We build complete lines for solar modules. On most of them an inspector still leans over the belt to check each laminate, and misses cracks and foreign bodies. Our customers need a solar panel flip inspection station. It takes a laminate from the line, raises it, and turns it to face a standing inspector, lit from behind. It then lays the laminate back and sends it on as passed or rejected.

The station stands between two conveyors that hand the glass over flat. The viewing side stays open and is guarded by the line's light curtain; the station guards its other sides. The emergency stop follows ISO 13850 and is reached from outside. If power or air fails, a raised laminate must not fall. Lines run three shifts in a dry hall. Module size changes a few times a month, so setting the width by hand is acceptable. Plant fitters do the repairs, with parts from stock.

| Need | Target or limit |
|---|---|
| Stations a year | 60 |
| Laminate | 1,640–2,600 × 950–1,400 mm, up to 8 mm thick, up to 40 kg |
| Line height | 980 mm |
| Turn | level to 90° |
| Cycle from one laminate to the next, without viewing | 30 s at most |
| Floor space, doors shut | 3.4 × 2.5 m at most |
| Highest point in motion | 3.2 m at most |
| Mass | 700 kg at most |
| Supply | 380 V three-phase with neutral, 1.5 kW at most; air at 0.6 MPa |
| Parts and shop work | aim €12,000 a station |

---

## Loads from a 40 kg sheet of glass

I estimate 94 kg for the frame that holds the laminate and 92 kg for the carriage, arm and drive. The lift then raises 226 kg, or 2.22 kN. The hinge carries 134 kg. The third case is glass upright with the air gone: the lower jaw holds 40 kg plus its own 14 kg, 530 N.

## Four choices that fix the layout

| Question | Taken | Set aside |
|---|---|---|
| What turns? | A frame that lifts the glass off the belts | Tilting the conveyor: its beams would cross the view |
| How is the glass held? | Jaws on the long edges | Suction: 40 kg with a factor of 4 at 60 kPa needs fourteen 50 mm cups, which shade the glass and let go without air |
| What lifts? | One rear column, rack and servo | Two end columns: two drives to keep in step, and more mass |
| What tilts? | Air cylinder | Servo gearbox: costs more, and only two positions are needed |

## A hinge near the middle

Hinged at its rear edge, the frame would need 134 × 9.81 × 0.785 = 1.03 kN m. I put the hinge 60 mm behind the frame's middle, which cuts this to 79 N m when level.

The rear jaw bar then swings down on a 751 mm radius. I tilt with the hinge at 1,925 mm, so the bar passes 194 mm above the belts. A switch permits tilting only near the top of the lift; at the lowest height it allows, 144 mm remain.

## Carrying the overhang

Near upright, frame and glass hang up to 1,130 mm in front of the rails. With the arm and drive, the moment is about 1.7 kN m. Blocks 203 mm apart turn this into 4.2 kN each, against a dynamic rating of about 49 kN for each size 35 block.

The arm is two 60 × 120 × 4 tubes. At its root, 1,315 N × 1.07 m over 82,000 mm³ gives about 17 MPa. Two 100 × 100 × 5 posts form the column. The front feet stand 56 mm ahead of the glass's middle even at its furthest forward, near 76°, so the load does not tip the base.

The centre plate joins the cylinder's lever posts to the hinge. At full pull and full tilt it sees about 434 N m. Across its windows and hinge holes, 316 × 20 mm remains, giving 21 MPa. Local bending at the post feet adds to that and needs a fatigue test.

## What each axis needs and gets

| Axis | Needs | Gets | Load path |
|---|---|---|---|
| Lift | 2.22 kN | 4.8 N m × 25 ÷ 0.0375 m = 3.2 kN, 2.94 kN after losses | 5.5 kN peak puts 206 N m on a 210 N m gearbox; the drive can give more, so its torque limit must be set |
| Tilt | 79 N m level; at most 268, near 73° | 2,720 N × 56.7 mm = 154 N m; × 162 mm = 440 N m | 20 mm shaft, under weight and cylinder pull: 1.7 kN × 13 mm gives 28 MPa |
| Each jaw | 530 N | 2 × 415 = 830 N | 20 mm rods, about 58 MPa |
| Belts | 40 kg at friction 0.3: 118 N | 25 N m ÷ 0.0573 m = 436 N | three toothed belts on one shaft |

The 268 N m assumes that the whole frame's mass sits at jaw bar height, which is pessimistic.

Without power or air, each part that carries raised glass has its own hold:
- **Lift:** the motor brake holds 10 × 25 ÷ 0.0375 = 6.7 kN, three times the load.
- **Tilt:** pilot check valves trap the cylinder's air.
- **Jaws:** two end locks per jaw bear 1,100 N.

## Gripping glass without squeezing it

The rubber-lined slot is 9 mm wide, and its lower lip flares by 7 mm to catch a drooping edge. The cylinders reach their own ends just as the liners compress, so the glass never takes their full force. Sliding the rod clamps moves each jaw in by up to 225 mm, from 1,400 to 950 mm glass. At the narrow setting the jaws still pass 43 mm outside the belt beams.

## Pieces and processes at 60 a year

| Pieces | Material | Process, and what it asks |
|---|---|---|
| Base, column, arm, stand, cage | S235 | Sawn tube and laser-cut plate, welded; rail pads milled afterwards |
| Carriage plate | S235 | Laser-cut; block and gearbox seats milled in one set-up |
| Rack, pinion | C45 | Cut teeth; the pinion's are hardened |
| Shafts, pins | C45; guide rods of hardened shaft | Ends turned; fits ground, except on the drive shaft |
| Frame, jaw bars | 6063 slot profile | Sawn and drilled; slot nuts allow adjustment |
| Belt beams | 6063 | Own extrusion, 450 m a year |
| Centre plate, jaw blocks | 6061 | Laser-cut; milled |
| Hooks, brackets | S235 | Laser-cut, some folded, most zinc-plated |
| Liners, wear strips | EPDM, HDPE | Cut from extruded lengths |
| Cabinet | DC01 | Cut, folded, welded |

The cost aim favours this list: most pieces need no tooling of their own. Rails, gearbox, motors, cylinders, bearings, lamps and controls are bought. Three-shift running is why the tilt and idler bearings are sealed and greased for life.

The left rail and the rack bear on two sides of one milled land. The left blocks bear on a shoulder cut together with the gearbox seat. These faces set the tooth backlash, so there is nothing to adjust.

## Leads that rise and swing

The lift's cables leave the cabinet's back, lie in a tray between the base tubes and rise in a duct. An energy chain of 75 mm radius, 7.5 times the 10 mm motor cable, takes them to the carriage. Hoses and the lamp cable cross the hinge in a slack loop.

## Building and repairing it

1. Weld the base and column, mill the pads, then fit rails and rack.
2. Run the carriage on from above, then fit the upper stops and the drive.
3. Add stand, conveyor and cabinet.
4. Bolt on the arm. Thread the hinge blocks onto their shaft, turn them feet down, and screw the frame, finished but for its two middle lamps, to them from below. Oversize holes take up the arm's weld errors.
5. Erect the cage and fit the button box, whose pass and reject buttons send the glass on.

The 81 mm pinion passes through the 110 mm gearbox seat, so a fitter changes the drive from the front. Bought parts come from stock; rack, pinion, jaw liners and wear strips are our own and must be kept as spares.

## Check against the brief

| Target | Verdict |
|---|---|
| 60 a year | Met: no process here needs larger numbers |
| Laminate range | Met by size and load; 1,640 mm glass sits in the four inner jaw blocks only, so its droop is to be tested; the photocells are slid by hand for each length |
| 980 mm line | Met: the belts' top is at 980 mm |
| 0–90° | Met, but it takes 199 of the cylinder's 200 mm stroke, so the rod end must be set on its thread |
| 30 s | Belts 10 s, while one laminate leaves and the next enters, and 5.8 more for its last 194 mm at 30 mm/s, lift 5.6, tilt 4, jaws 1.5: 27 s; not shown until ramps and the lift's creep are worked out and tested; if they exceed 3 s, the belts must creep faster |
| Floor space | Met: 3.08 × 2.23 m |
| 3.2 m height | Met: 2.77 m in normal use, 2.84 m at the upper buffers |
| 700 kg | Estimated at 550 to 630 kg; to be weighed |
| Supply | Met in steady running: lifting takes 2.22 kN × 0.25 m/s = 0.56 kW before losses, the 24 V loads about 0.3 kW with the lamps still to be added, and belts and lift never run together; missed if the lift speeds up at full force: 5.5 kN × 0.25 m/s and the 24 V loads make 1.7 kW before losses, so its torque limit must be lower still, then tested; air met: the cylinder forces above are reckoned at 0.6 MPa |
| Guarded sides and rear | Missed at the gaps for the glass, which rely on the neighbouring conveyors; mesh elsewhere, but upright glass rises above the 2,180 mm side fences, 140 mm inside them, within reach: they must grow to the height that ISO 13857 asks; to be tested |
| Stop; no fall without power or air | Two-channel stop outside the cage; the box's lid is pale, so a 52 mm yellow disc behind the 40 mm red button gives the background that ISO 13850 asks for; all three holds provided; to be tested |
| Lit from behind | Missed at the edges: lamps cover 806 mm of the 1,400 mm width, so the outer 297 mm on each side gets slanting light, as do the last 188 mm at each end of the longest glass; the lamps stand 200 mm apart and about 65 mm behind the glass, so evenness is to be tested; before release, lamps must stand behind these edges too, above the path of the jaw bars, which slide in for narrow glass; at the same spacing they double the lamps' 120 W, so the 10 A power supply must grow; their mass and exact current are to be worked out; the jaws' lower lips hide 100 × 34 mm at eight places: the buyer must say whether these may go unseen, or the lips must shrink |
| €12,000 | Not costed, so not shown; quotes are due before release; served by air for tilt and jaws, sawn tube, stock profile and hand-set width |

The model still lacks the outer lamps, their larger power supply, the taller side fences and the light curtains. These weak spots remain; whatever they still need is due before release:
- There is no fall arrester, so the drive may be changed only with the carriage on its lower buffers or, if it fails higher up, on a steel prop. Each station comes with one, loose and so not drawn: a 50 × 50 × 4 tube with a 40 × 40 × 3 tube inside it, each 1,000 mm long, a 12 mm pin for coarse steps and an M20 screw with a forked head for the last 60 mm. It stands on the floor under the middle of the carriage plate, whose lower edge is 1,123 to 1,890 mm up. The load of 2.22 kN and the drive's 5.5 kN make 7.7 kN. This puts 107 MPa on the pin's holes, and even the inner tube's section over the full length would buckle only at 59 kN. The prop must also stand there before anyone works beneath the raised carriage or on the upright frame.
- Trapped air can leak; the frame then settles back to level onto its absorbers. While a fitter works on the upright frame, with the air shut off, two 16 mm C45 pins must lock it to the arm. They come loose with the prop. At 90° a hole in each hinge block meets one in the lug beside it, 42 mm from the hinge. There 268 N m makes 6.4 kN; if one pin takes it all, it sees 32 MPa in shear and about 80 MPa in bending.
- An open front jaw would hit the cage's front braces during the swing, so tilting is interlocked with shut jaws.
- The side gaps for the glass are 250 mm high, and guarding them is the station's task. Each needs its own light curtain on the stop circuit, muted only while glass passes; its distance from the jaws, and from the longest glass, which reaches 100 mm further out, has to be worked out, and it adds cost.
- The top edge of upright 1,400 mm glass stands at about 2.69 m, above eye level. I have to ask the buyer whether inspectors can judge it from the floor, and try it; otherwise they need a platform.

design.py (build123d, millimetres) builds the pieces and their assembly, and ends with product, the parts list, where each made piece names the folder of its shop programs. Its other words: bodies: what moves as one, the first standing still; joins: how the copies of a body hold; joints: a tree, each at 0 in the pose drawn; stops: copies that meet at the end of a range; loops: pins that close a linkage; couples: gears, screws, belts and cables; cables: drawn only; order: each copy with the way it comes from, and how far; show: about six seconds of the product at work; yearly: how many are made in a year; spec: the ratings, loads, sizes and flows of such a product; drives: what moves each axis; tools: tool points with their payload; unit: two parts of one bought reducer or screw; tolerances: datums, sizes and fits that matter, by piece. Part 1 of 5:

FILE: design.py
"""Lift-and-tilt inspection station for solar modules: belts, a rack-driven lift, an air-tilted clamping frame with a backlight, and a mesh cage."""

import math
from collections import defaultdict
from contextlib import contextmanager

from build123d import *
from build123d.topology import SkipClean


X, Y, Z = Vector(1, 0, 0), Vector(0, 1, 0), Vector(0, 0, 1)
SIDES = (-1, 1)
PITCH = {3: 0.5, 4: 0.7, 5: 0.8, 6: 1, 8: 1.25, 10: 1.5, 16: 2}
CLEAR = {3: 3.4, 4: 4.5, 5: 5.5, 6: 6.6, 8: 9, 10: 11, 16: 18}
VENT = 4.5  # lets the air out of a tube that welding closes
END_CAP_T, LEAD_IN = 2, 0.5
SLEEVE, SLEEVE_BORE, SLEEVE_PLAY = {6: 12, 8: 16}, {6: 7, 8: 10}, 0.2  # by bolt: a welded sleeve keeps it from crushing the tube that it crosses
SEAT_FIT = 0.02  # N7: what a bearing's seat is under its outer ring
MID, BELT_TOP = -80, 980  # y of the middle of belts, frame and module; the line's height

# Cage. Tubes are (width, height, wall, corner radius).
POST_X, POST_Y, CAGE_H, POST_Z, CAP_T = 1450, 1042, 2180, 130, 8
POST, FENCE, BRACE, TIE = (40, 40, 2, 4), (30, 30, 1.5, 3), (25, 25, 1.5, 3), (40, 30, 3, 5)
FT = FENCE[0]
SIDE_X, REAR_Y = POST_X + 5, POST_Y + 5
SIDE_W, UPPER, LOWER = 2010, (1170, CAGE_H), (150, 920)
REAR_SPAN, REAR = (310, 1413), (150, CAGE_H)
MESH_PITCH, MESH_WIRE = 40, 3
LUG, LUG_REACH = (47, 30, 5), 32
UPPER_LUGS, LOWER_LUGS, REAR_LUGS, COLUMN_LUGS = (1260, 2090), (240, 830), (240, 950, 2090), (300, 1565, 2120)
FOOT_SCREW_Z, FOOT_PAD, FOOT_PLATE_T, FOOT_T, FOOT_H = 145, (30, 70, 8), 6, 4, 165
SADDLE_L, SADDLE_T, SADDLE_PLAY, SADDLE_BOLT = 80, 2, 0.5, 30
REAR_BRACE, FRONT_BRACE = 680, 320  # how far a brace's ends lie from its corner
BRACE_X = SIDE_X - FT / 2 - SADDLE_PLAY - SADDLE_T
BRACE_REAR_Y = REAR_Y - FT / 2 - SADDLE_PLAY - SADDLE_T
BRACE_FRONT_Y = -POST_Y + POST[0] / 2 + SADDLE_PLAY + SADDLE_T
RAIL_Z = CAGE_H - FT / 2
SIDE_BOLTS = (BRACE_REAR_Y - REAR_BRACE - SADDLE_BOLT, BRACE_FRONT_Y + FRONT_BRACE + SADDLE_BOLT)
REAR_BOLT, FRONT_BOLT = BRACE_X - REAR_BRACE - SADDLE_BOLT, BRACE_X - FRONT_BRACE - SADDLE_BOLT
HANGER_T, HANGER_X = 3, 1422
TIE_Y, TIE_PLATE, TIE_BOLTS = -745, (90, 30, 5), 34
# The inspector's buttons and the main switch face him from outside the cage, beside the right front post
STATION_Z, MAIN_SWITCH_Z, STATION_BOX, MAIN_SWITCH_BOX, BOX_GLAND = 1420, 1130, (68, 230, 56), (68, 110, 56), 20
BUTTONS, BUTTON_PITCH = ("Stop button", "Reset button", "Pass button", "Reject button", "Key switch"), 42
STATION_PAD, STATION_BOLTS, STATION_BRACKET, STATION_X, STATION_SCREWS = (30, 100, 8), 35, (75, 67, 3), 41, (44, 76)

# Base and column
GAUGE = 252  # x of base tubes, posts, rails and stand
BASE, BASE_Z, BASE_Y = (150, 100, 4, 8), 150, (-380, 1030)
CROSS, CROSS_Y, BASE_EARTH_X, AIR_SCREWS = (80, 80, 5, 10), (-300, 980), 40, 52
FEET_Y, FEET_X, BOSS = (-325, 975), 279, (80, 15)  # the feet stand outward of the tubes' middle, against tipping
BASE_TOP, BASE_MID = BASE_Z + BASE[1] / 2, sum(BASE_Y) / 2
COLUMN, COLUMN_Y, COLUMN_CAP = (100, 100, 5, 10), 980, 8
COLUMN_FOOT = (146, 130, 12)  # takes a post's bending into the base tube's side walls
COLUMN_Z = BASE_TOP + COLUMN_FOOT[2]
COLUMN_FRONT, COLUMN_BACK, COLUMN_SIDE = COLUMN_Y - 50, COLUMN_Y + 50, GAUGE + 50
CHANNEL, CHANNEL_BACK, CHANNEL_Z = (180, 60, 5), 1020, (850, 1590)
BACK_W, BACK_T, BACK_Z = 580, 1.5, (260, 2170)
BACK_SCREWS = [(270, z) for z in (300, 910, 1520, 2130)]
PAD_T, PAD_Z, LEFT_PAD, RIGHT_PAD = 12, (1120, 2270), (-295, -165), (212, 292)
PAD_Y, LAND_H = COLUMN_FRONT - PAD_T, 3
TRAY_X, TRAY, TRAY_Y = 142, (64, 40, 1.5), (-330, 1010)
TRAY_EARTH = (-230, 22)  # y, and height over the tray's floor
BRACKET_Y = 985
SWITCH_BOX_Z = 600

# Lift: size 35 profile rails with flange blocks, rack and pinion of module 3
GUIDE, GUIDE_L, GUIDE_Z, GUIDE_PITCH = (34, 29), 1082, 1161, 80
GUIDE_HOLES = [GUIDE_Z + GUIDE_L / 2 + GUIDE_PITCH * (k - 6.5) for k in range(14)]
BLOCK, BLOCK_HOLES, BLOCK_Z = (100, 112, 48), (82, 62), (1979, 2182)
BUFFER_T, STOP, STOP_SCREWS = 6, (70, 30, 20), 22
STOP_Z = (GUIDE_Z - BUFFER_T - STOP[2] / 2, GUIDE_Z + GUIDE_L + BUFFER_T + STOP[2] / 2)
LIFT = (GUIDE_Z - BLOCK_Z[0] + BLOCK[1] / 2, GUIDE_Z + GUIDE_L - BLOCK_Z[1] - BLOCK[1] / 2)
VIEW = -60  # the lift's value at which the frame tilts; above the top limit switch it only creeps, with the key
CARRIAGE_W, CARRIAGE_Z, CARRIAGE_T = 620, (1885, 2275), 14
BLOCK_SEAT, BLOCK_SEAT_PLAY = 3, 2  # the left blocks bear on their seat's shoulder, the right ones stand clear of theirs
CARRIAGE_BACK = PAD_Y - BLOCK[2] + BLOCK_SEAT
CARRIAGE_Y = CARRIAGE_BACK - CARRIAGE_T
DRIVE_X, DRIVE_Z, SPIGOT, GEARBOX_HOLES, MOTOR_HOLES, GEARBOX_L = -122, 2195, 110, 92, 102.5, 165
CABLE_HOLE = 85
MODULE, TEETH, BACKLASH, GEAR_RATIO = 3, 25, 0.2, 25
PINION_R, TOOTH = MODULE * TEETH / 2, math.pi * MODULE
PINION_BORE, PINION_KEY, PINION_HUB, PINION_FACE, PINION_Y = 25, 8, (50, 10), 28, 878
GUARD_X, GUARD_H, GUARD_D, GUARD_T, GUARD_SCREWS = (-68, -32, 52, 75), 96, 60, 1.5, [(65, s * 35) for s in SIDES]  # from the pinion's axis
RACK, RACK_GAPS, RACK_X = 30, (-90, 6), DRIVE_X - PINION_R
LAND = (GUIDE[0] / 2 - GAUGE, RACK_X + MODULE - RACK)  # left rail and rack bear on its two sides, which sets the pinion's backlash
RACK_SCREW_X, RACK_COUNTERBORE, RACK_SCREWS = -175, (11, 7), [1410 + 130 * k for k in range(7)]
STRIP, STRIP_Y, STRIP_Z, STRIP_SCREWS, SWITCH_Z, SWITCH_EAR = (4, 30, 160), 955, (1175, 1740), 72, (-40, 50), 6.6
FLAG_T, FLAG_STEP, FLAG_Z, FLAG_SCREWS = 2, 15, (1890, 1935), (1900, 1925)  # the flag passes 2 from the switches
FLAG_Y = (CARRIAGE_T - BLOCK_SEAT) / 2
# On the right a long flag covers the tilt permit switch from -110 up, and the top limit switch from -20 up
TOP_STRIP_Z, TOP_FLAG_Z, TOP_FLAG_SCREWS = 2000, (1925, 2055), (1975, 2035)

# The lift's earth wire, air hose and four cables rise in a duct, and roll side by side in a standing energy chain behind the carriage
CHAIN, CHAIN_ROOM, CHAIN_R, CHAIN_PITCH, CHAIN_LINKS = (35, 73), (25, 57), 75, 46, 22  # its radius is 7.5 diameters of the motor cable
RISER_X, CHAIN_Z, CHAIN_END, CHAIN_FOOT, CHAIN_EARS = 135, (1330, 2005), 35, 8, 26  # the links begin and end at CHAIN_Z
DROP_X, CHAIN_Y = RISER_X - 2 * CHAIN_R, CARRIAGE_BACK + CHAIN_FOOT + CHAIN[1] / 2
ARCH_Z = (CHAIN_LINKS * CHAIN_PITCH - math.pi * CHAIN_R + sum(CHAIN_Z)) / 2
CHAIN_LEADS, LEAD_GAP, CARRIAGE_EARTH = (4, 8, 8, 7, 6, 10), 2, (-90, 2080)
DUCT, DUCT_Z = (40, CHAIN[1], 1.5), (400, CHAIN_Z[0] - CHAIN_END)
LEAD_LUG, LEAD_LUG_Z, LUG_SCREWS = (87, 30, 5), (450, 1250, CHAIN_Z[0] - CHAIN_END / 2), 9

# Arm and tilt
ARM, ARM_X, ARM_Z, ARM_TIP, NOSE_T = (60, 120, 4, 6), 120, 2010, 60, 12  # EN 10210 tube
ARM_FLANGE, ARM_FLANGE_Z = (390, 14), (1910, 2126)
ARM_ROOT, ARM_TOP, ARM_SIDE = CARRIAGE_Y - ARM_FLANGE[1], ARM_Z + ARM[1] / 2, ARM_X + ARM[0] / 2
ARM_SCREWS = [(s * 174, z) for s in SIDES for z in (1930, 2010, 2095)]
ARM_DOWELS, DOWEL = [(s * 174, 1970) for s in SIDES], (8, 24)
GUSSET, GUSSET_X = (565, 54, 8), 138
HINGE_Y, HINGE_Z, HINGE_D, LUG_X, LUG_T = -20, 1985, 20, 95, 20
HINGE_BLOCK, HINGE_X, HINGE_SCREWS, HINGE_BEARING, HINGE_SHOULDER = (22, 64, 60), 120, 18, (20, 47, 14), 6
TILT_LOCK = (42, 17)  # distance from the hinge, and diameter, of the holes that meet at 90 degrees; two loose pins of 16 then lock the frame for repairs
HINGE_TUBE = (27, 3)  # between the lugs, so that the shaft's end screws clamp a solid stack
HINGE_SPAN = HINGE_X + HINGE_BLOCK[0] / 2 - HINGE_SHOULDER  # x of the bearings' outer faces
HINGE_FLOAT = 10  # holes for M8 that let the hinge blocks stand where the welded lugs put them
PIN_Y, PIN_Z, PIN_D, LEVER, LEVER_X, LEVER_SCREWS = -170, 2050, 20, (25, 40, 24), 25.5, 11
PIVOT_Y, PIVOT_Z, PIVOT_D, CLEVIS_W = 470, 2015, 16, 64
BORE, STROKE, CYLINDER_CAP, CYLINDER_HOLES, CLEVIS_REACH = 80, 200, (94, 38), 70, 32  # the stroke gives 90 degrees
CYLINDER_L = math.hypot(PIVOT_Y - PIN_Y, PIVOT_Z - PIN_Z)
CYLINDER_BEAM, BEAM_TOP, BEAM_HOLE, BEAM_HOLE_AT = (120, 10), (50, 6), 24, (68, 2025)
SHOCK_X, SHOCK_Y, SHOCK_Z, LEVEL_Y, LEVEL_GAP, BRACKET_T = 185, 265, 1975, 318, 1, 5
SHOCK_ANGLE, SHOCK_W = (60, 8), 60  # EN 10056 angle 60 x 60 x 8; its root and toe radii are left out
VALVE_SCREWS, VALVE_Z = 68, 2000
FIT = 0.04  # a slip fit, taken off the shaft

# Clamping frame: slot 8 profiles
FRAME_L, FRAME_TOP, PROFILE, LONG_Y = 2400, 1920, 40, 415
SLOT_Z = (FRAME_TOP - 20, FRAME_TOP - 60)
CROSS_L, CROSS_X = 2 * LONG_Y - PROFILE, (190, 720, 920)
CROSS_COUNTERBORE = (15, 12.5)  # the cross members' screws bear on the long member's core, under its slot
PLATE, PLATE_SCREWS = (480, 870, 20), [107 * k for k in range(-2, 3)]
PLATE_TOP = FRAME_TOP + PLATE[2]
WINDOWS = [(-397, -265), (-90, 50)]
WINDOW_W, SPARE_HOLES = 144, [(-174, y) for y in (-207, -137)]
UNIT_X, COVER, COVER_SCREWS, COVER_RECESS, BLOCK_SCREWS = 820, (240, 130, 6), (200, 100), (56, 1), (36, 16)
CENTRE_BLOCK, JAW_CYLINDER_X, JAW_STROKE = (140, 30, 77), 48, 75
ROD_D, ROD_L, ROD_TAP, ROD_PLATE, ROD_SCREWS = 20, 850, 18, (60, 12), 18
BRONZE_BUSH = (25, 20)
BUSH, BUSH_PLATE_T, BUSH_HOLES, BUSH_SCREWS = (32, 42, 54, 8), 10, 30.4, 20  # LMF20 ball bush: body, length, flange, its thickness
BUSH_COUNTERBORE = (9, 5.1)  # in the LMF20's flange
CLAMP_Y, CLAMP_T = 200, 20
JAW_Y, JAW_Z = 745, 1810  # inner face of a jaw bar from the middle; its slots
HOOK, HOOK_X, HOOK_SLOTS, HOOK_Z = (100, 5), (-983, -328, 328, 983), 40, 1715
JAW_BLOCK, JAW_BLOCK_Z, UPPER_LIP = (100, 74, 38), 1719, 58
JAW_BLOCK_SCREWS = [(s * 32, z) for s in SIDES for z in (1727, 1747)]
MODULE_SIZE, MODULE_WINDOW, MODULE_Z = (2600, 1400, 6), (1520, 900), 1740
PICK = BELT_TOP - MODULE_Z  # the lift's value at which the module lies on the belts, 2 above the buffers
# The jaws take laminates to 8 thick loosely, by their shape; the lower lip's flare scoops up an edge that droops by 7
JAW_SLOT, FLARE_L, FLARE_ANGLE = 9, 20, 20
LINER_T, LINER_L, LINER_BACK, LINER_WALL, SQUEEZE = 3, 100, 8, 2, 1  # 40 Shore A, with a hollow back that takes up the module's width
GROOVE_W, GROOVE_Z, FLARE_DROP = JAW_SLOT + 2 * LINER_T, MODULE_Z + JAW_SLOT / 2, FLARE_L * math.tan(math.radians(FLARE_ANGLE))
GROOVE_FLOOR = JAW_Y - HOOK[1] - (MODULE_SIZE[1] / 2 + LINER_BACK - SQUEEZE)  # from the block's back
LAMP_X = [200 * k + 100 for k in range(-6, 6)]
STEADY_Y, STEADY_REACH, STEADY_Z, STEADY_T, STEADY_GAP = 165, 60, 1797, 4, 6  # with the lift on its buffers the pads are still 4 off the glass
HOSE_TUBE, HOSE_TUBE_Y, HOSE_TUBE_X = (20, 20, 1.5, 3), 29, (170, 735)
MANIFOLD_Y, JUNCTION_Y, BOX_SCREWS = -122, 120, 50

# Conveyor
BELT_Y, BELT_W, BELT_T, BELT_TOOTH, BELT_PITCH = (MID + 375, MID, MID - 375), 32, 3.6, 2.5, 10
PULLEY_X, PULLEY_D, PULLEY_W, PULLEY_RIM, PULLEY_TEETH = 1325, 112.8, 37, 118, 36
IDLER_D = PULLEY_D - 2 * BELT_TOOTH  # the belt runs over idler and wear strip on the tips of its teeth
SHAFT_Z, SHAFT_D, SHAFT_Y, KEY = BELT_TOP - BELT_T - PULLEY_D / 2, 20, (-596, 325), (6, 6, 28)
BEAM_L, BEAM_W, BEAM_Z, BEAM_BOXES, BEAM_WALL, BEAM_BACK, BEAM_FLOOR = 2510, 45, (826, 969), (854, 912), 2.5, 4, 5
BEAM_BOLTS = [(x, z) for x in (1195, 1235) for z in (846, 935)]
WEAR_SCREW_X = -1150  # one screw holds a wear strip and lets it grow
END_T, UNIT_HOLE, UNIT_CIRCLE = 8, 56, 71.5  # PF204 pressed flange: three M8
UNIT_SCREWS = [(UNIT_CIRCLE / 2 * math.cos(k * math.tau / 3), UNIT_CIRCLE / 2 * math.sin(k * math.tau / 3)) for k in range(3)]
WORM_Y, WORM_SCREWS = -554, 53  # size 040 worm box: four M6 on a circle of 75
IDLER_BEARING, IDLER_SEAT = (15, 32, 9), 16.5
TAKE_UP, AXLE_END, AXLE_PLAY, JACK_SCREW = (-14, 4), (10, 18), 0.4, (4, 70)  # two screws draw each idler outward, and two nuts lock it
CELL_WINDOW, SLOW_X = 6, 1100
PHOTOCELL_X, PHOTOCELL_Z, PHOTOCELL_SCREWS = (CELL_WINDOW - MODULE_SIZE[0] / 2, SLOW_X, MODULE_SIZE[0] / 2 - CELL_WINDOW), 925, 12.7
CELL_FOOT, CELL_BOLTS, CELL_ARM, CELL_Y = (190, 30, 3), (55, 80), 28, 48
STAND, STAND_Y, RUNNER_Y, STAND_TOP = (50, 50, 2, 4), (-325, 260), (-480, 320), 820
SEAT, SEAT_T, STAND_FOOT_T, SEAT_SCREWS = (130, 70), 10, 8, 48
SADDLE_PLATE, SADDLE_SCREWS = (110, 40, 6), 42
LEG_Z = (BASE_TOP + SEAT_T + STAND_FOOT_T, STAND_TOP - STAND[1])

# Cabinet
CABINET_W, CABINET_Y, CABINET_Z, SHEET, LIP, DOOR_D = 1400, (-631, -350), (268, 768), 1.5, 22, 19
CABINET_MID = Vector(0, sum(CABINET_Y) / 2, sum(CABINET_Z) / 2)
DOOR_Y, DOOR_X, DOOR_H = CABINET_Y[0] - DOOR_D, (1.5, 699), 498
DOOR_AXIS, DOOR_HINGES, LOCK_X, LOCK_Z, LOCK_SCREWS = (706, -645), (360, 680), 68, 580, 35
LOUVRE, LOUVRE_PITCH, LOUVRE_Z, LOUVRES = (170, 14, 6), 22, 388, (13, 6)
INLET = (-437, 314, 32)
GLAND_Y, SOCKETS_Y = -535, (-480, -430)  # in the right end: the buttons' cable; the line's handshake and its light curtain
CABINET_BOLTS, HINGE_BOLTS = (380, 700), [(-621, z + k) for z in DOOR_HINGES for k in (-7, -19)]
PANEL, PANEL_X, PANEL_Z, STANDOFF = (580, 2), 360, (345, 740), 12
PANEL_SCREWS = [(u, z) for u in (-275, 275) for z in (365, 720)]
PANEL_Y = CABINET_Y[1] - STANDOFF - PANEL[1]
DIN_L, DIN_Z, DIN_SCREWS = 560, (620, 430), (-268, 268)
ENTRY_MID, ENTRY_Z, ENTRY_PITCH, ENTRY_WAYS, ENTRY_SCREWS = 126, 305, 16, 9, 84
EARTH, DOOR_EARTH, PANEL_EARTH = (-560, 300), (620, 11), (450, 375)
SLACK_Z = 410  # top of the loop in the left door's earth wire, which lets the door open
# What the cabinet holds: x, and width, height and depth
ON_RAIL = {"Breaker": (-595, (54, 82, 72)), "Contactor": (-530, (45, 78, 86)), "Power supply": (-400, (63, 125, 113)),
           "Safety relay": (-320, (22.5, 100, 114)), "PLC": (-190, (130, 90, 76))}
ON_PANEL = {"Servo drive": (200, (55, 170, 170)), "Inverter": (400, (72, 142, 150)), "Braking resistor": (560, (60, 183, 30))}
DRIVES_Z, TERMINALS, SECOND_CONTACTOR = 590, (-240, (300, 52, 46)), 50


# Features

def sketch(plane, outline, voids=()):
    """Corners are (u, v), or (u, v, radius)."""
    with BuildSketch(plane) as s:
        for corners, mode in [(outline, Mode.ADD)] + [(v, Mode.SUBTRACT) for v in voids]:
            with BuildSketch(mode=mode) as loop:
                Polygon(*[c[:2] for c in corners], align=None)
                for u, v, r in (c for c in corners if len(c) > 2 and c[2]):
                    fillet(loop.vertices().sort_by_distance((u, v, 0))[0], r)
    return s.sketch


def prism(axis, lo, hi, outline, voids=(), mode=Mode.ADD):
    """Extrudes along an axis an outline that is drawn on the other two: (y, z), (x, z) or (x, y)."""
    plane = {"x": Plane.YZ.offset(lo), "y": Plane.XZ.offset(-hi), "z": Plane.XY.offset(lo)}[axis]
    extrude(sketch(plane, outline, voids), amount=hi - lo, dir=plane.z_dir, mode=mode)


def turned(profile, mode=Mode.ADD):
    """Revolves (radius, z) about z."""
    revolve(sketch(Plane.XZ, profile), axis=Axis.Z, mode=mode)


def span(u, v, r=0):
    return [(u[0], v[0], r), (u[1], v[0], r), (u[1], v[1], r), (u[0], v[1], r)]


def rect(w, h, r=0, at=(0, 0)):
    return span((at[0] - w / 2, at[0] + w / 2), (at[1] - h / 2, at[1] + h / 2), r)


def octagon(w, cut):
    a, b = w / 2, w / 2 - cut
    return [(a, b), (b, a), (-b, a), (-a, b), (-a, -b), (-b, -a), (b, -a), (a, -b)]


def hexagon(flats):
    return [(flats / math.sqrt(3) * math.cos(k * math.pi / 3), flats / math.sqrt(3) * math.sin(k * math.pi / 3)) for k in range(6)]


def grid(u, v):
    return [(a * u / 2, b * v / 2) for a in SIDES for b in SIDES]


def folded(path, t):
    """The section of a sheet that is folded at right angles, inside radius t. The path is its outer face and turns left."""
    ways = [(Vector(b) - Vector(a)).normalized() for a, b in zip(path, path[1:])]
    outer, inner = [], []
    for k, p in enumerate(path):
        near = ways[max(k - 1, 0):k + 1]
        q = Vector(p) + sum((Z.cross(w) * t for w in near), Vector())
        turn = near[0].cross(near[-1]).Z
        outer.append((*p, 2 * t if turn > 0 else t if turn < 0 else 0))
        inner.append((q.X, q.Y, t if turn > 0 else 2 * t if turn < 0 else 0))
    return outer + inner[::-1]


def block(x, y, z, mode=Mode.ADD):
    with Locations((min(x), min(y), min(z))):
        Box(abs(x[1] - x[0]), abs(y[1] - y[0]), abs(z[1] - z[0]), align=Align.MIN, mode=mode)


def bosses(d, way, length, spots, mode=Mode.ADD):
    with Locations(*[Plane(p, z_dir=way) for p in spots]):
        Cylinder(d / 2, length, align=(Align.CENTER, Align.CENTER, Align.MIN), mode=mode)


def holes(d, way, depth, spots):
    if spots:
        bosses(d, way, depth, spots, Mode.SUBTRACT)


def tapped(m, way, depth, spots):
    """Blind threads, drilled three pitches deeper."""
    holes(m, way, depth, spots)
    holes(tap_drill(m), way, depth + 3 * PITCH[m], spots)


def tap_drill(m):
    return {8: 6.8}.get(m, m - PITCH[m])


def countersunk(m, way, depth, spots):
    """For ISO 10642 heads."""
    holes(CLEAR[m], way, depth, spots)
    with Locations(*[Plane(p, z_dir=way) for p in spots]):
        Cone(1.12 * m, m / 2, 0.62 * m, align=(Align.CENTER, Align.CENTER, Align.MIN), mode=Mode.SUBTRACT)


def lead_in(d, way, spots):
    """A chamfer at the mouth of a bore."""
    with Locations(*[Plane(p, z_dir=way) for p in spots]):
        Cone(d / 2 + LEAD_IN, d / 2 - LEAD_IN, 2 * LEAD_IN, align=(Align.CENTER, Align.CENTER, Align.MIN), mode=Mode.SUBTRACT)


def slots(w, length, along, way, depth, spots):
    """length is from centre to centre."""
    with BuildSketch(*[Plane(p, x_dir=along, z_dir=way) for p in spots]) as s:
        SlotCenterToCenter(length, w)
    extrude(s.sketch, amount=depth, dir=way, mode=Mode.SUBTRACT)


def tube(size, axis, lo, hi):
    w, h, wall, r = size
    prism(axis, lo, hi, rect(w, h, r), [rect(w - 2 * wall, h - 2 * wall, r - wall)])


def mitred(size, length):
    """A tube along x with both ends at 45 degrees; length is that of its middle line, and its long side is +y."""
    w = size[0]
    tube(size, "x", -length / 2 - w, length / 2 + w)
    prism("z", -w, w, [(-length / 2 + w, -w), (length / 2 - w, -w), (length / 2 + w, w), (-length / 2 - w, w)], mode=Mode.INTERSECT)


def pin_profile(d, length, c=1, bore=0):
    """A chamfered round, from z = 0."""
    return [(bore / 2, 0), (d / 2 - c, 0), (d / 2, c), (d / 2, length - c), (d / 2 - c, length), (bore / 2, length)]


T_SLOT = [(-4, 0), (-4, 4), (-10, 4), (-10, 7), (-4, 12), (4, 12), (10, 7), (10, 4), (4, 4), (4, 0)]  # slot 8: across, deep
CORE = 6.8


def slotted(corners, places):
    """An anticlockwise outline with T-slots; places gives, for each side, their distances from its first corner."""
    points = []
    for a, b, spots in zip(corners, corners[1:] + corners[:1], places):
        along = (Vector(b[:2]) - Vector(a[:2])).normalized()
        points += [a] + [tuple(Vector(a[:2]) + along * (s + u) + Z.cross(along) * v)[:2] for s in spots for u, v in T_SLOT]
    return points


def profile_section(cells):
    """Slot 8 profile, 40 wide and one or two cells high: outline, voids and the centres of its cores."""
    h, centres = PROFILE * cells, [PROFILE * (k + 0.5) for k in range(cells)]
    outline = slotted(rect(PROFILE, h, 2), [[PROFILE / 2], centres] * 2)
    voids = [rect(6, 6, 0, p) for p in grid(30, h - 10)]
    if cells == 2:
        voids.append([(-18, -8), (-11, -8), (-4, -14), (4, -14), (11, -8), (18, -8), (18, 8), (11, 8), (4, 14), (-4, 14), (-11, 8), (-18, 8)])
    return outline, voids, [c - h / 2 for c in centres]


def profile(cells, length):
    outline, voids, cores = profile_section(cells)
    prism("x", -length / 2, length / 2, outline, voids)
    holes(CORE, X, length, [(-length / 2, 0, c) for c in cores])


# Cage

def make_post():
    with BuildPart() as p:
        tube(POST, "z", 0, CAGE_H - CAP_T - POST_Z)
        for way in (X, Y):
            holes(CLEAR[8], way, POST[2], [way * -POST[0] / 2 + Z * (FOOT_SCREW_Z - POST_Z)])
    return p.part


def make_post_cap(thread=0):
    with BuildPart() as p:
        prism("z", 0, CAP_T, rect(POST[0], POST[1], POST[3]))
        holes(thread, Z, CAP_T, [(0, 0, 0)] if thread else [])
    return p.part


def make_tapped_cap():
    return make_post_cap(8)


def make_foot_pad():
    w, h, t = FOOT_PAD
    with BuildPart() as p:
        prism("z", 0, t, span((-w / 2, w / 2), (-15, h - 15), 2))
        holes(8, Z, t, [(0, 0, 0)])
    return p.part


def make_foot_plate():
    with BuildPart() as p:
        prism("z", 0, FOOT_PLATE_T, [(-75, -75, 5), (35, -75, 5), (35, -20, 5), (-20, 35, 5), (-75, 35, 5)])
        holes(CLEAR[10], Z, FOOT_PLATE_T, [(-56, -56, 0), (17, -56, 0), (-56, 17, 0)])  # for M10 floor anchors, which are left out
    return p.part


FOOT_HEEL = POST[0] / 2 + FOOT_PAD[2] + FOOT_T


def make_foot_upright():
    with BuildPart() as p:
        prism("z", FOOT_PLATE_T, FOOT_H, folded([(-FOOT_HEEL, 20), (-FOOT_HEEL, -FOOT_HEEL), (20, -FOOT_HEEL)], FOOT_T))
        for way in (X, Y):
            slots(CLEAR[8], 120, Z, way, FOOT_T, [way * -FOOT_HEEL + Z * 90])
    return p.part


def make_fence_lug():
    length, w, t = LUG
    with BuildPart() as p:
        prism("z", 0, t, [(-LUG_REACH, -w / 2), (length - LUG_REACH, -w / 2, 5), (length - LUG_REACH, w / 2, 5), (-LUG_REACH, w / 2)])
        holes(5, Z, t, [(0, 0, 0)])
    return p.part


SIDE_SPAN = (-SIDE_W / 2, SIDE_W / 2)
# The sides of the mitred mesh frames: their outer ends, and where bolts cross them
FENCE_TUBES = {
    "Side top rail": (SIDE_SPAN, SIDE_BOLTS), "Side rail": (SIDE_SPAN, ()), "Side bottom rail": (SIDE_SPAN, [TIE_Y + s * TIE_BOLTS for s in SIDES]),
    "Upper stile": (UPPER, UPPER_LUGS), "Lower stile": (LOWER, LOWER_LUGS), "Rear top rail": (REAR_SPAN, [REAR_BOLT]), "Rear bottom rail": (REAR_SPAN, ()),
    "Rear outer stile": (REAR, REAR_LUGS), "Rear inner stile": (REAR, COLUMN_LUGS)}


def fence_bolts(name):
    ends, bolts = FENCE_TUBES[name]
    return [(b - sum(ends) / 2, 0, -FT / 2) for b in bolts]


def fence_tube(name):
    lo, hi = FENCE_TUBES[name][0]
    with BuildPart() as p:
        mitred(FENCE, hi - lo - FT)
        holes(SLEEVE[6] + SLEEVE_PLAY, Z, FT, fence_bolts(name))
    return p.part


def make_side_top_rail():
    return fence_tube("Side top rail")


def make_side_rail():
    return fence_tube("Side rail")


def make_side_bottom_rail():
    return fence_tube("Side bottom rail")


def make_upper_stile():
    return fence_tube("Upper stile")


def make_lower_stile():
    return fence_tube("Lower stile")


def make_rear_top_rail():
    return fence_tube("Rear top rail")


def make_rear_bottom_rail():
    return fence_tube("Rear bottom rail")


def make_rear_outer_stile():
    return fence_tube("Rear outer stile")


def make_rear_inner_stile():
    return fence_tube("Rear inner stile")


def sleeve(m, length):
    with BuildPart() as p:
        turned(span((SLEEVE_BORE[m] / 2, SLEEVE[m] / 2), (0, length)))
    return p.part


def make_fence_sleeve():
    return sleeve(6, FT)


def make_bar_sleeve():
    return sleeve(6, POST[0])


def make_leg_sleeve():
    return sleeve(8, STAND[1])


def vented_tube(size, length):
    with BuildPart() as p:
        tube(size, "x", -length / 2, length / 2)
        holes(VENT, Z, size[2], [(40 - length / 2, 0, -size[1] / 2)])
    return p.part


def make_upper_mullion():
    return vented_tube(FENCE, UPPER[1] - UPPER[0] - 2 * FT)


def make_lower_mullion():
    return vented_tube(FENCE, LOWER[1] - LOWER[0] - 2 * FT)


def brace(reach):
    with BuildPart() as p:
        mitred(BRACE, reach * math.sqrt(2))
        holes(VENT, Z, BRACE[2], [(0, 0, -BRACE[1] / 2)])
    return p.part


def make_rear_brace():
    return brace(REAR_BRACE)


def make_front_brace():
    return brace(FRONT_BRACE)


def saddle(rail):
    a = rail / 2 + SADDLE_PLAY + SADDLE_T
    with BuildPart() as p:
        prism("x", -SADDLE_L / 2, SADDLE_L / 2, folded([(a, -FT), (a, SADDLE_T), (-a, SADDLE_T), (-a, -FT)], SADDLE_T))
        holes(CLEAR[6], Y, 2 * a, [(SADDLE_BOLT, -a, -FT / 2)])
    return p.part


def make_saddle():
    return saddle(FT)


def make_wide_saddle():
    return saddle(POST[0])


def make_front_bar():
    with BuildPart() as p:
        tube(POST, "x", CAP_T - HANGER_X, HANGER_X - CAP_T)
        holes(SLEEVE[6] + SLEEVE_PLAY, Y, POST[0], [(s * FRONT_BOLT, -POST[0] / 2, (POST[1] - FT) / 2) for s in SIDES])
    return p.part


def make_bar_hanger():
    x, a = HANGER_X - POST_X, POST[0] / 2
    with BuildPart() as p:
        prism("y", -a, a, folded([(a, HANGER_T), (x, HANGER_T), (x, -2 * a)], HANGER_T))
        holes(CLEAR[8], Z, HANGER_T, [(0, 0, 0)])
        holes(CLEAR[8], X, HANGER_T, [(x, 0, -a)])
    return p.part


TIE_END = SIDE_X - FT / 2 - TIE_PLATE[2]


def make_tie_bar():
    return vented_tube(TIE, 2 * TIE_END)


def make_tie_plate():
    w, h, t = TIE_PLATE
    with BuildPart() as p:
        prism("x", 0, t, rect(w, h, 3))
        holes(5, X, t, [(0, s * TIE_BOLTS, 0) for s in SIDES])
    return p.part


def make_column_bracket():
    t, y = LUG[2], REAR_Y - FT / 2
    with BuildPart() as p:
        prism("z", -LUG[1] / 2, LUG[1] / 2, folded([(40, 0), (0, 0), (0, BRACKET_Y - y - 15)], t))
        holes(5, -Y, t, [(REAR_SPAN[0] + FT / 2 - COLUMN_SIDE, 0, 0)])
        slots(CLEAR[5], 8, Y, X, t, [(0, BRACKET_Y - y, 0)])
    return p.part


def make_station_pad():
    w, h, t = STATION_PAD
    with BuildPart() as p:
        prism("z", 0, t, rect(w, h, 2))
        holes(6, Z, t, [(0, s * STATION_BOLTS, 0) for s in SIDES])
    return p.part


def make_station_bracket():
    (w, back, t), (pad_w, h, _) = STATION_BRACKET, STATION_PAD
    with BuildPart() as p:
        prism("z", -h / 2, h / 2, folded([(w, back), (0, back), (0, -pad_w / 2)], t))
        holes(CLEAR[6], X, t, [(0, 0, s * STATION_BOLTS) for s in SIDES])
        holes(CLEAR[4], -Y, t, [(STATION_X + x, back, z) for x, z in grid(*STATION_SCREWS)])
    return p.part


# Base and column

def make_base_tube():
    with BuildPart() as p:
        tube(BASE, "y", BASE_Y[0] - BASE_MID, BASE_Y[1] - BASE_MID)
        holes(CLEAR[16], Z, BASE[2], [(FEET_X - GAUGE, y - BASE_MID, -BASE[1] / 2) for y in FEET_Y])
    return p.part


def end_cap(size):
    with BuildPart() as p:
        prism("z", 0, END_CAP_T, rect(size[0], size[1], size[3]))
    return p.part


def make_base_cap():
    return end_cap(BASE)


CROSS_HALF, CROSS_TOP = GAUGE - BASE[0] / 2, BASE_Z + CROSS[1] / 2


def make_base_cross_tube():
    with BuildPart() as p:
        tube(CROSS, "x", -CROSS_HALF, CROSS_HALF)
        holes(5, -Z, CROSS[2], [(x, 0, CROSS[1] / 2) for x in (TRAY_X, BASE_EARTH_X)])
        holes(5, -Y, CROSS[2], [(s * AIR_SCREWS, CROSS[0] / 2, 15) for s in SIDES])  # for the air unit
    return p.part


def make_foot_boss():
    with BuildPart() as p:
        prism("z", 0, BOSS[1], rect(BOSS[0], BOSS[0], 8))
        holes(16, Z, BOSS[1], [(0, 0, 0)])
    return p.part


def seat(t, d):
    with BuildPart() as p:
        prism("z", 0, t, rect(*SEAT, 6))
        holes(d, Z, t, [(s * SEAT_SCREWS, 0, 0) for s in SIDES])
    return p.part


def make_stand_seat():
    return seat(SEAT_T, 8)


def make_column_foot():
    w, length, t = COLUMN_FOOT
    with BuildPart() as p:
        prism("z", 0, t, span((-w / 2, w / 2), (-length, 0), 6))
    return p.part


def column_post(s):
    a, wall = COLUMN[0] / 2, COLUMN[2]
    with BuildPart() as p:
        tube(COLUMN, "z", 0, CAGE_H - COLUMN_CAP - COLUMN_Z)
        holes(5, X * -s, wall, [(s * a, BRACKET_Y - COLUMN_Y, z - COLUMN_Z) for z in COLUMN_LUGS])
        holes(5, -Y, wall, [(s * (x - GAUGE), a, z - COLUMN_Z) for x, z in BACK_SCREWS])
        holes(5, X * -s, wall, [(s * a, STRIP_Y - COLUMN_Y, z + k * STRIP_SCREWS - COLUMN_Z) for z in (STRIP_Z if s < 0 else [TOP_STRIP_Z]) for k in SIDES])
        if s < 0:
            holes(5, X, wall, [(-a, 0, SWITCH_BOX_Z + k * BOX_SCREWS - COLUMN_Z) for k in SIDES])
    return p.part


def make_left_column_post():
    return column_post(-1)


def make_right_column_post():
    return column_post(1)


def make_column_cap():
    a, b, r, notch = COLUMN_SIDE, GAUGE - COLUMN[0] / 2, COLUMN[3], -20
    with BuildPart() as p:
        prism("z", 0, COLUMN_CAP, [(-a, -50, r), (-b, -50, r), (-b, notch, r), (b, notch, r), (b, -50, r), (a, -50, r), (a, 50, r), (-a, 50, r)])
    return p.part


def make_column_tie():
    (h, w, t), half = CHANNEL, GAUGE - COLUMN[0] / 2
    with BuildPart() as p:
        prism("z", -half, half, [(-h / 2, 0), (h / 2, 0), (h / 2, w), (h / 2 - t, w), (h / 2 - t, t), (t - h / 2, t), (t - h / 2, w), (-h / 2, w)])
    return p.part


def rail_pad(s, edges):
    """Flat bar; its face is milled after welding. x is from the rail's middle, z from the pad's lower end."""
    # Drill and tap run on into the post's wall behind it, which is drawn whole
    def at(x, z):
        return x - s * GAUGE, 0, z - PAD_Z[0]
    with BuildPart() as p:
        block([x - s * GAUGE for x in edges], (0, PAD_T), (0, PAD_Z[1] - PAD_Z[0]))
        if s < 0:
            block([x + GAUGE for x in LAND], (-LAND_H, 0), (GUIDE_Z - PAD_Z[0], GUIDE_Z + GUIDE_L - PAD_Z[0]))
        holes(8, Y, PAD_T, [at(s * GAUGE, z) for z in GUIDE_HOLES])
        holes(6, Y, PAD_T, [at(s * GAUGE + k * STOP_SCREWS, STOP_Z[0]) for k in SIDES] + [at(RACK_SCREW_X, z) for z in RACK_SCREWS if s < 0])
        holes(CLEAR[6], Y, PAD_T, [at(s * GAUGE + k * STOP_SCREWS, STOP_Z[1]) for k in SIDES])
    return p.part


def make_left_rail_pad():
    return rail_pad(-1, LEFT_PAD)


def make_right_rail_pad():
    return rail_pad(1, RIGHT_PAD)


def make_lead_lug():
    """Welded to the right post's inner face, which lies on x = 0."""
    length, h, t = LEAD_LUG
    with BuildPart() as p:
        prism("y", 0, t, [(0, -h / 2), (0, h / 2), (-length, h / 2, 5), (-length, -h / 2, 5)])
        holes(CLEAR[4], Y, t, [(RISER_X + s * LUG_SCREWS - GAUGE + COLUMN[0] / 2, 0, 0) for s in SIDES])
    return p.part


DUCT_NUTS = [(s * LUG_SCREWS, DUCT[1] / 2 - DUCT[2], z - DUCT_Z[0]) for z in LEAD_LUG_Z[:2] for s in SIDES]


def make_cable_duct():
    """Open toward the right post."""
    w, depth, t = DUCT
    with BuildPart() as p:
        prism("z", 0, DUCT_Z[1] - DUCT_Z[0], folded([(w / 2, depth / 2), (-w / 2, depth / 2), (-w / 2, -depth / 2), (w / 2, -depth / 2)], t))
        holes(CLINCH_D, Y, t, DUCT_NUTS)
    return p.part


def make_column_back():
    with BuildPart() as p:
        prism("y", 0, BACK_T, span((-BACK_W / 2, BACK_W / 2), (0, BACK_Z[1] - BACK_Z[0]), 5))
        holes(CLEAR[6], Y, BACK_T, [(s * x, 0, z - BACK_Z[0]) for s in SIDES for x, z in BACK_SCREWS])
    return p.part


def make_cable_tray():
    w, h, t = TRAY
    with BuildPart() as p:
        prism("y", *TRAY_Y, folded([(-w / 2, h), (-w / 2, 0), (w / 2, 0), (w / 2, h)], t))
        slots(CLEAR[5], 6, Y, Z, t, [(0, y, 0) for y in CROSS_Y])
        holes(6, X, t, [(-w / 2, *TRAY_EARTH)])
    return p.part


def lift_stop(d):
    w, depth, h = STOP
    with BuildPart() as p:
        block((-w / 2, w / 2), (-depth, 0), (-h / 2, h / 2))
        spots = [(s * STOP_SCREWS, 0, 0) for s in SIDES]
        tapped(6, -Y, 16, spots) if d == 6 else holes(d, -Y, depth, spots)
    return p.part


def make_lower_stop():
    return lift_stop(CLEAR[6])


def make_upper_stop():
    return lift_stop(6)


def make_buffer():
    with BuildPart() as p:
        prism("z", 0, BUFFER_T, rect(STOP[0], STOP[1], 2))
    return p.part


def make_rack():
    """Along z, teeth toward +x; the origin is on the pitch line, in the gap that the pinion meets at the top."""
    lean = math.tan(math.radians(20))
    tip, root = TOOTH / 4 + MODULE * lean, TOOTH / 4 - 1.25 * MODULE * lean
    gap = [(MODULE, -tip), (-1.25 * MODULE, -root), (-1.25 * MODULE, root), (MODULE, tip)]
    teeth = [(x, z + k * TOOTH) for k in range(RACK_GAPS[0], RACK_GAPS[1] + 1) for x, z in gap][2:-2]
    lo, hi = (k * TOOTH for k in RACK_GAPS)
    spots = [(RACK_SCREW_X - RACK_X, -RACK, z - DRIVE_Z) for z in RACK_SCREWS]
    with BuildPart() as p:
        prism("y", -RACK, 0, [(MODULE - RACK, lo), (-1.25 * MODULE, lo), *teeth, (-1.25 * MODULE, hi), (MODULE - RACK, hi)])
        holes(CLEAR[6], Y, RACK, spots)
        holes(RACK_COUNTERBORE[0], Y, RACK_COUNTERBORE[1], spots)
    return p.part


def make_switch_strip():
    t, w, length = STRIP
    with BuildPart() as p:
        prism("x", -t, 0, rect(w, length, 3))
        holes(CLEAR[5], -X, t, [(0, 0, s * STRIP_SCREWS) for s in SIDES])
        holes(3, -X, t, [(0, s * 5, z - 9) for z in SWITCH_Z for s in SIDES])
        slots(6, 36, Z, -X, t, [(0, 0, 2)])
    return p.part


# Carriage

CARRIAGE_SCREWS = [(s * GAUGE + u, z + v) for s in SIDES for z in BLOCK_Z for u, v in grid(*BLOCK_HOLES)]
GEARBOX_SCREWS = [(DRIVE_X + u, DRIVE_Z + v) for u, v in grid(GEARBOX_HOLES, GEARBOX_HOLES)]
CHAIN_SCREWS = [(DROP_X + s * CHAIN_EARS, CHAIN_Z[1] - CHAIN_END / 2) for s in SIDES]
SHOULDERS = (BLOCK[0] / 2 - GAUGE, GAUGE - BLOCK[0] / 2 - BLOCK_SEAT_PLAY)


def make_carriage_plate():
    """Faced in front; the blocks' seats and the gearbox's are milled in one set-up."""
    def at(spots):
        return [(x, 0, z - DRIVE_Z) for x, z in spots]
    t = CARRIAGE_T
    with BuildPart() as p:
        prism("y", 0, t, span((-CARRIAGE_W / 2, CARRIAGE_W / 2), [z - DRIVE_Z for z in CARRIAGE_Z], 6))
        for s, x in zip(SIDES, SHOULDERS):
            block((x, s * CARRIAGE_W / 2), (t - BLOCK_SEAT, t), [z - DRIVE_Z for z in CARRIAGE_Z], Mode.SUBTRACT)
        holes(SPIGOT, Y, t, [(DRIVE_X, 0, 0)])
        lead_in(SPIGOT, Y, [(DRIVE_X, 0, 0)])
        holes(DOWEL[0], Y, t, at(ARM_DOWELS))
        holes(CABLE_HOLE, Y, t, [(0, 0, 0)])
        holes(CLEAR[10], Y, t, at(CARRIAGE_SCREWS))
        holes(8, Y, t, at(GEARBOX_SCREWS))
        holes(10, Y, t, at(ARM_SCREWS))
        holes(5, Y, t, at(CHAIN_SCREWS + [CARRIAGE_EARTH]))
        tapped(4, -Y, 9, [(DRIVE_X + x, t, z) for x, z in GUARD_SCREWS])
        for s, heights in zip(SIDES, (FLAG_SCREWS, TOP_FLAG_SCREWS)):
            tapped(4, X * -s, 9, [(s * CARRIAGE_W / 2, FLAG_Y, z - DRIVE_Z) for z in heights])
    return p.part


def flag(ends, screws):
    with BuildPart() as p:
        prism("z", min(ends), max(ends), folded([(0, -FLAG_Y), (0, 43), (-FLAG_STEP, 43), (-FLAG_STEP, 100)], FLAG_T))
        holes(CLEAR[4], -X, FLAG_T, [(0, 0, z) for z in screws])
    return p.part


def make_switch_flag():
    return flag(*([z - FLAG_SCREWS[0] for z in zs] for zs in (FLAG_Z, FLAG_SCREWS)))


def make_top_flag():
    """It is fitted upside down"""
    return flag(*([TOP_FLAG_SCREWS[0] - z for z in zs] for zs in (TOP_FLAG_Z, TOP_FLAG_SCREWS)))


def make_pinion_guard():
    """A hood on the carriage's back, whose two tongues reach in front of the rack"""
    (tongue, mouth, side, foot), h, t, relief = GUARD_X, GUARD_H / 2, GUARD_T, 2 * GUARD_T + 0.5
    with BuildPart() as p:
        prism("z", relief - h, h - relief, folded([(foot, t), (side, t), (side, GUARD_D), (mouth, GUARD_D)], t))
        prism("x", mouth, side - relief, folded([(1, -h), (GUARD_D, -h), (GUARD_D, h), (1, h)], t))
        for s in SIDES:
            block((tongue, mouth), (1, 11), (s * h, s * (h - t)))
        holes(CLEAR[4], Y, t, [(x, 0, z) for x, z in GUARD_SCREWS])
    return p.part


PINION_L = PINION_HUB[1] + PINION_FACE
PINION_KEYWAY = PINION_BORE / 2 + 3.3  # DIN 6885


def make_pinion():
    base, root, tip = PINION_R * math.cos(math.radians(20)), PINION_R - 1.25 * MODULE, PINION_R + MODULE

    def flank(r, side, k):
        lean = math.acos(min(base / r, 1))
        half = (TOOTH - 2 * BACKLASH) / (4 * PINION_R) + math.tan(math.radians(20)) - math.radians(20) - math.tan(lean) + lean
        return r * math.cos(2 * math.pi * k / TEETH + side * half), r * math.sin(2 * math.pi * k / TEETH + side * half)
    radii = [base + (tip - base) * k / 4 for k in range(5)]
    with BuildPart() as p:
        with BuildSketch(Plane.XY.offset(PINION_HUB[1])):
            with BuildLine():
                for k in range(TEETH):
                    Line(flank(root, -1, k), flank(base, -1, k))
                    Spline(*[flank(r, -1, k) for r in radii])
                    RadiusArc(flank(tip, -1, k), flank(tip, 1, k), -tip)
                    Spline(*[flank(r, 1, k) for r in radii[::-1]])
                    Line(flank(base, 1, k), flank(root, 1, k))
                    RadiusArc(flank(root, 1, k), flank(root, -1, k + 1), -root)
            make_face()
        extrude(amount=PINION_FACE)
        bosses(PINION_HUB[0], Z, PINION_HUB[1], [(0, 0, 0)])
        turned([(0, 0), (PINION_BORE / 2 + 0.5, 0), (PINION_BORE / 2, 0.5), (PINION_BORE / 2, PINION_L), (0, PINION_L)], Mode.SUBTRACT)
        block((0, PINION_KEYWAY), (-PINION_KEY / 2, PINION_KEY / 2), (0, PINION_L), Mode.SUBTRACT)
    return p.part


def ring(d, length, bore):
    with BuildPart() as p:
        turned(pin_profile(d, length, 0.3, bore))
    return p.part


PINION_WASHER, SHAFT_WASHER = (35, 4, CLEAR[8]), (28, 4, CLEAR[8])


def make_pinion_washer():
    return ring(*PINION_WASHER)


# Arm

def make_arm_flange():
    w, t = ARM_FLANGE
    with BuildPart() as p:
        prism("y", 0, t, span((-w / 2, w / 2), [z - ARM_Z for z in ARM_FLANGE_Z], 8))
        holes(CLEAR[10], Y, t, [(x, 0, z - ARM_Z) for x, z in ARM_SCREWS])
        holes(DOWEL[0], Y, t, [(x, 0, z - ARM_Z) for x, z in ARM_DOWELS])
        holes(5, Y, t, [(s * VALVE_SCREWS, 0, VALVE_Z - ARM_Z) for s in SIDES])
    return p.part


def make_arm_tube():
    with BuildPart() as p:
        tube(ARM, "y", ARM_TIP + NOSE_T, ARM_ROOT)
        holes(VENT, Z, ARM[2], [(0, ARM_ROOT - 40, -ARM[1] / 2)])
    return p.part


def make_arm_gusset():
    length, h, t = GUSSET
    with BuildPart() as p:
        prism("x", -t / 2, t / 2, [(0, 0), (0, h), (-15, h), (-length, 4), (-length, 0)])
    return p.part


def make_arm_nose():
    a, h, r = ARM_SIDE, ARM[1] / 2, ARM[3]
    with BuildPart() as p:
        prism("y", 0, NOSE_T, [(-a, -h, r), (a, -h, r), (a, h, r), (75, h, 3), (75, -25, 8), (-75, -25, 8), (-75, h, 3), (-a, h, r)])
    return p.part


def make_hinge_lug():
    reach = ARM_TIP - HINGE_Y
    with BuildPart() as p:
        prism("x", -LUG_T / 2, LUG_T / 2, [(reach, -27), (reach, 50), (-27, 24, 24), (-27, -27, 24)])
        holes(HINGE_D, X, LUG_T, [(-LUG_T / 2, 0, 0)])
        holes(TILT_LOCK[1], X, LUG_T, [(-LUG_T / 2, TILT_LOCK[0], 0)])
        lead_in(HINGE_D, -X, [(LUG_T / 2, 0, 0)])
    return p.part


def make_hinge_tube():
    (d, wall), half = HINGE_TUBE, LUG_X - LUG_T / 2
    with BuildPart() as p:
        turned(span((d / 2 - wall, d / 2), (-half, half)))
    return p.part


BEAM_HALF = ARM_X - ARM[0] / 2


def make_cylinder_beam():
    """The cylinder's clevis stands on its face, y = 0; the origin is level with the pivot."""
    h, t = CYLINDER_BEAM
    with BuildPart() as p:
        prism("y", 0, t, span((-BEAM_HALF, BEAM_HALF), (ARM_TOP - PIVOT_Z - h, ARM_TOP - PIVOT_Z)))
        holes(CLEAR[10], Y, t, [(x, 0, z) for x, z in grid(CYLINDER_HOLES, CYLINDER_HOLES)])
        holes(BEAM_HOLE, Y, t, [(BEAM_HOLE_AT[0], 0, BEAM_HOLE_AT[1] - PIVOT_Z)])
    return p.part


def make_beam_top():
    """Welded from above, so that the corner beneath stays free for the clevis bolts' heads."""
    w, t = BEAM_TOP
    with BuildPart() as p:
        block((-BEAM_HALF, BEAM_HALF), (0, w), (-t, 0))
    return p.part


def make_shock_bracket():
    leg, t = SHOCK_ANGLE
    with BuildPart() as p:
        prism("y", -SHOCK_W / 2, SHOCK_W / 2, [(0, 0), (leg, 0), (leg, t), (t, t), (t, leg), (0, leg)])
        holes(20.5, Z, t, [(SHOCK_X - ARM_SIDE, 0, 0)])
    return p.part


def make_level_bracket():
    with BuildPart() as p:
        prism("y", -15, 15, folded([(0, 48), (0, 0), (58, 0)], BRACKET_T))
        holes(12.5, Z, BRACKET_T, [(SHOCK_X - ARM_SIDE, 0, 0)])
    return p.part


PIVOT_PIN_L, CLIP = CLEVIS_W + 10, (12, 23, 1.3)  # DIN 6799 clip: groove, outside, thickness


def make_pivot_pin():
    with BuildPart() as p:
        turned(pin_profile(PIVOT_D - FIT, PIVOT_PIN_L))
        for z in (PIVOT_PIN_L / 2 + s * (CLEVIS_W / 2 + 0.9) for s in SIDES):
            turned(rect(4, CLIP[2] + 0.1, 0, (CLIP[0] / 2 + 2, z)), Mode.SUBTRACT)
    return p.part


TILT_SHAFT_L, TILT_SHAFT_TAP = 2 * HINGE_SPAN - 3, 16  # short, so that the end screws clamp the stack however the lugs were welded


def tapped_pin(profile, depth):
    with BuildPart() as p:
        turned(profile)
        tapped(8, Z, depth, [(0, 0, 0)])
        tapped(8, -Z, depth, [(0, 0, profile[-1][1])])
    return p.part


def make_tilt_shaft():
    return tapped_pin(pin_profile(HINGE_D - FIT, TILT_SHAFT_L), TILT_SHAFT_TAP)

TILT_SPACER = (27, HINGE_SPAN - HINGE_BEARING[2] - LUG_X - LUG_T / 2, HINGE_D + 0.2)


def make_tilt_spacer():
    return ring(*TILT_SPACER)


def make_shaft_washer():
    return ring(*SHAFT_WASHER)


# Clamping frame

HINGE_BORE = 41


def make_hinge_block():
    """The bearing goes in from -x, against a shoulder."""
    t, w, above = HINGE_BLOCK
    foot = PLATE_TOP - HINGE_Z
    with BuildPart() as p:
        prism("x", -t / 2, t / 2, [(-w / 2, foot), (w / 2, foot), (w / 2, above, 12), (-w / 2, above, 12)])
        holes(HINGE_BORE, X, t, [(-t / 2, 0, 0)])
        holes(TILT_LOCK[1], X, t, [(-t / 2, 0, TILT_LOCK[0])])
        holes(HINGE_BEARING[1] - SEAT_FIT, X, t - HINGE_SHOULDER, [(-t / 2, 0, 0)])
        lead_in(HINGE_BEARING[1], X, [(-t / 2, 0, 0)])
        tapped(8, Z, 16, [(0, s * HINGE_SCREWS, foot) for s in SIDES])
    return p.part


def make_lever_post():
    t, w, above = LEVER
    with BuildPart() as p:
        block((-t / 2, t / 2), (-w / 2, w / 2), (PLATE_TOP - PIN_Z, above))
        holes(PIN_D, X, t, [(-t / 2, 0, 0)])
        lead_in(PIN_D, -X, [(t / 2, 0, 0)])
        holes(6, -Z, above, [(0, 0, above)])
        tapped(8, Z, 18, [(0, s * LEVER_SCREWS, PLATE_TOP - PIN_Z) for s in SIDES])
    return p.part


LEVER_PIN_L = 2 * LEVER_X + LEVER[0]


def make_lever_pin():
    with BuildPart() as p:
        turned(pin_profile(PIN_D - FIT, LEVER_PIN_L))
    return p.part


HINGE_FEET = [(s * HINGE_X, HINGE_Y + k * HINGE_SCREWS) for s in SIDES for k in SIDES]
LEVER_FEET = [(s * LEVER_X, PIN_Y + k * LEVER_SCREWS) for s in SIDES for k in SIDES]


def make_centre_plate():
    w, length, t = PLATE
    with BuildPart() as p:
        prism("z", 0, t, rect(w, length, 5), [span((-WINDOW_W / 2, WINDOW_W / 2), [y - MID for y in ys], 6) for ys in WINDOWS])
        countersunk(8, -Z, t, [(x, s * LONG_Y, t) for x in PLATE_SCREWS for s in SIDES])
        holes(HINGE_FLOAT, Z, t, [(x, y - MID, 0) for x, y in HINGE_FEET])
        holes(CLEAR[8], Z, t, [(x, y - MID, 0) for x, y in LEVER_FEET])
        holes(CLEAR[5], Z, t, [(x, y - MID, 0) for x, y in SPARE_HOLES])
        holes(5, Z, t, [(s * BOX_SCREWS, y - MID, 0) for s in SIDES for y in (MANIFOLD_Y, JUNCTION_Y)])
    return p.part


def long_member(side, rod_z):
    middle = FRAME_TOP - PROFILE
    with BuildPart() as p:
        profile(2, FRAME_L)
        holes(CLEAR[8], Y, PROFILE, [(s * x, -PROFILE / 2, SLOT_Z[0] - middle) for x in CROSS_X for s in SIDES])
        holes(CROSS_COUNTERBORE[0], Y * -side, CROSS_COUNTERBORE[1], [(s * x, side * PROFILE / 2, SLOT_Z[0] - middle) for x in CROSS_X for s in SIDES])
        holes(BUSH[0] + 1, Y, PROFILE, [(s * UNIT_X, -PROFILE / 2, rod_z - middle) for s in SIDES])
    return p.part


def make_rear_long_member():
    return long_member(1, SLOT_Z[0])


def make_front_long_member():
    return long_member(-1, SLOT_Z[1])


def make_cross_member():
    with BuildPart() as p:
        profile(1, CROSS_L)
        for s in SIDES:
            holes(8, X * -s, 24, [(s * CROSS_L / 2, 0, 0)])
    return p.part


def make_jaw_bar():
    with BuildPart() as p:
        profile(1, FRAME_L)
    return p.part


def make_cover_plate():
    w, length, t = COVER
    with BuildPart() as p:
        prism("z", 0, t, rect(w, length, 6))
        countersunk(6, -Z, t, [(x, y, t) for x, y in grid(*COVER_SCREWS)])
        holes(COVER_RECESS[0], -Z, COVER_RECESS[1], [(0, 0, t)])
        countersunk(5, -Z, t, [(x, y, t - COVER_RECESS[1]) for x, y in grid(*BLOCK_SCREWS)])
    return p.part


BUSH_SEATS = [(0, -CENTRE_BLOCK[1] / 2, z - FRAME_TOP) for z in SLOT_Z]


def make_centre_block():
    """Carries the inner bushes of both rods and the tails of both jaw cylinders"""
    w, t, h = CENTRE_BLOCK
    with BuildPart() as p:
        block((-w / 2, w / 2), (-t / 2, t / 2), (-h, 0))
        holes(BRONZE_BUSH[0], Y, t, BUSH_SEATS)
        lead_in(BRONZE_BUSH[0], Y, BUSH_SEATS)
        holes(24, Y, t, [(s * JAW_CYLINDER_X, -t / 2, z - FRAME_TOP) for s, z in zip((1, -1), SLOT_Z)])  # M24 x 2
        tapped(5, -Z, 13, [(x, y, 0) for x, y in grid(*BLOCK_SCREWS)])
    return p.part


def make_bush_plate():
    with BuildPart() as p:
        prism("y", 0, BUSH_PLATE_T, span((-32, 32), (-52, 30), 4))
        holes(BUSH[0], Y, BUSH_PLATE_T, [(0, 0, 0)])
        lead_in(BUSH[0], -Y, [(0, BUSH_PLATE_T, 0)])
        holes(5, Y, BUSH_PLATE_T, [(x, 0, z) for x, z in grid(BUSH_HOLES, BUSH_HOLES)])
        holes(CLEAR[6], Y, BUSH_PLATE_T, [(s * BUSH_SCREWS, 0, -PROFILE) for s in SIDES])
    return p.part


def make_guide_rod():
    with BuildPart() as p:
        turned(pin_profile(ROD_D, ROD_L))
        tapped(8, Z, ROD_TAP, [(0, 0, 0)])
    return p.part
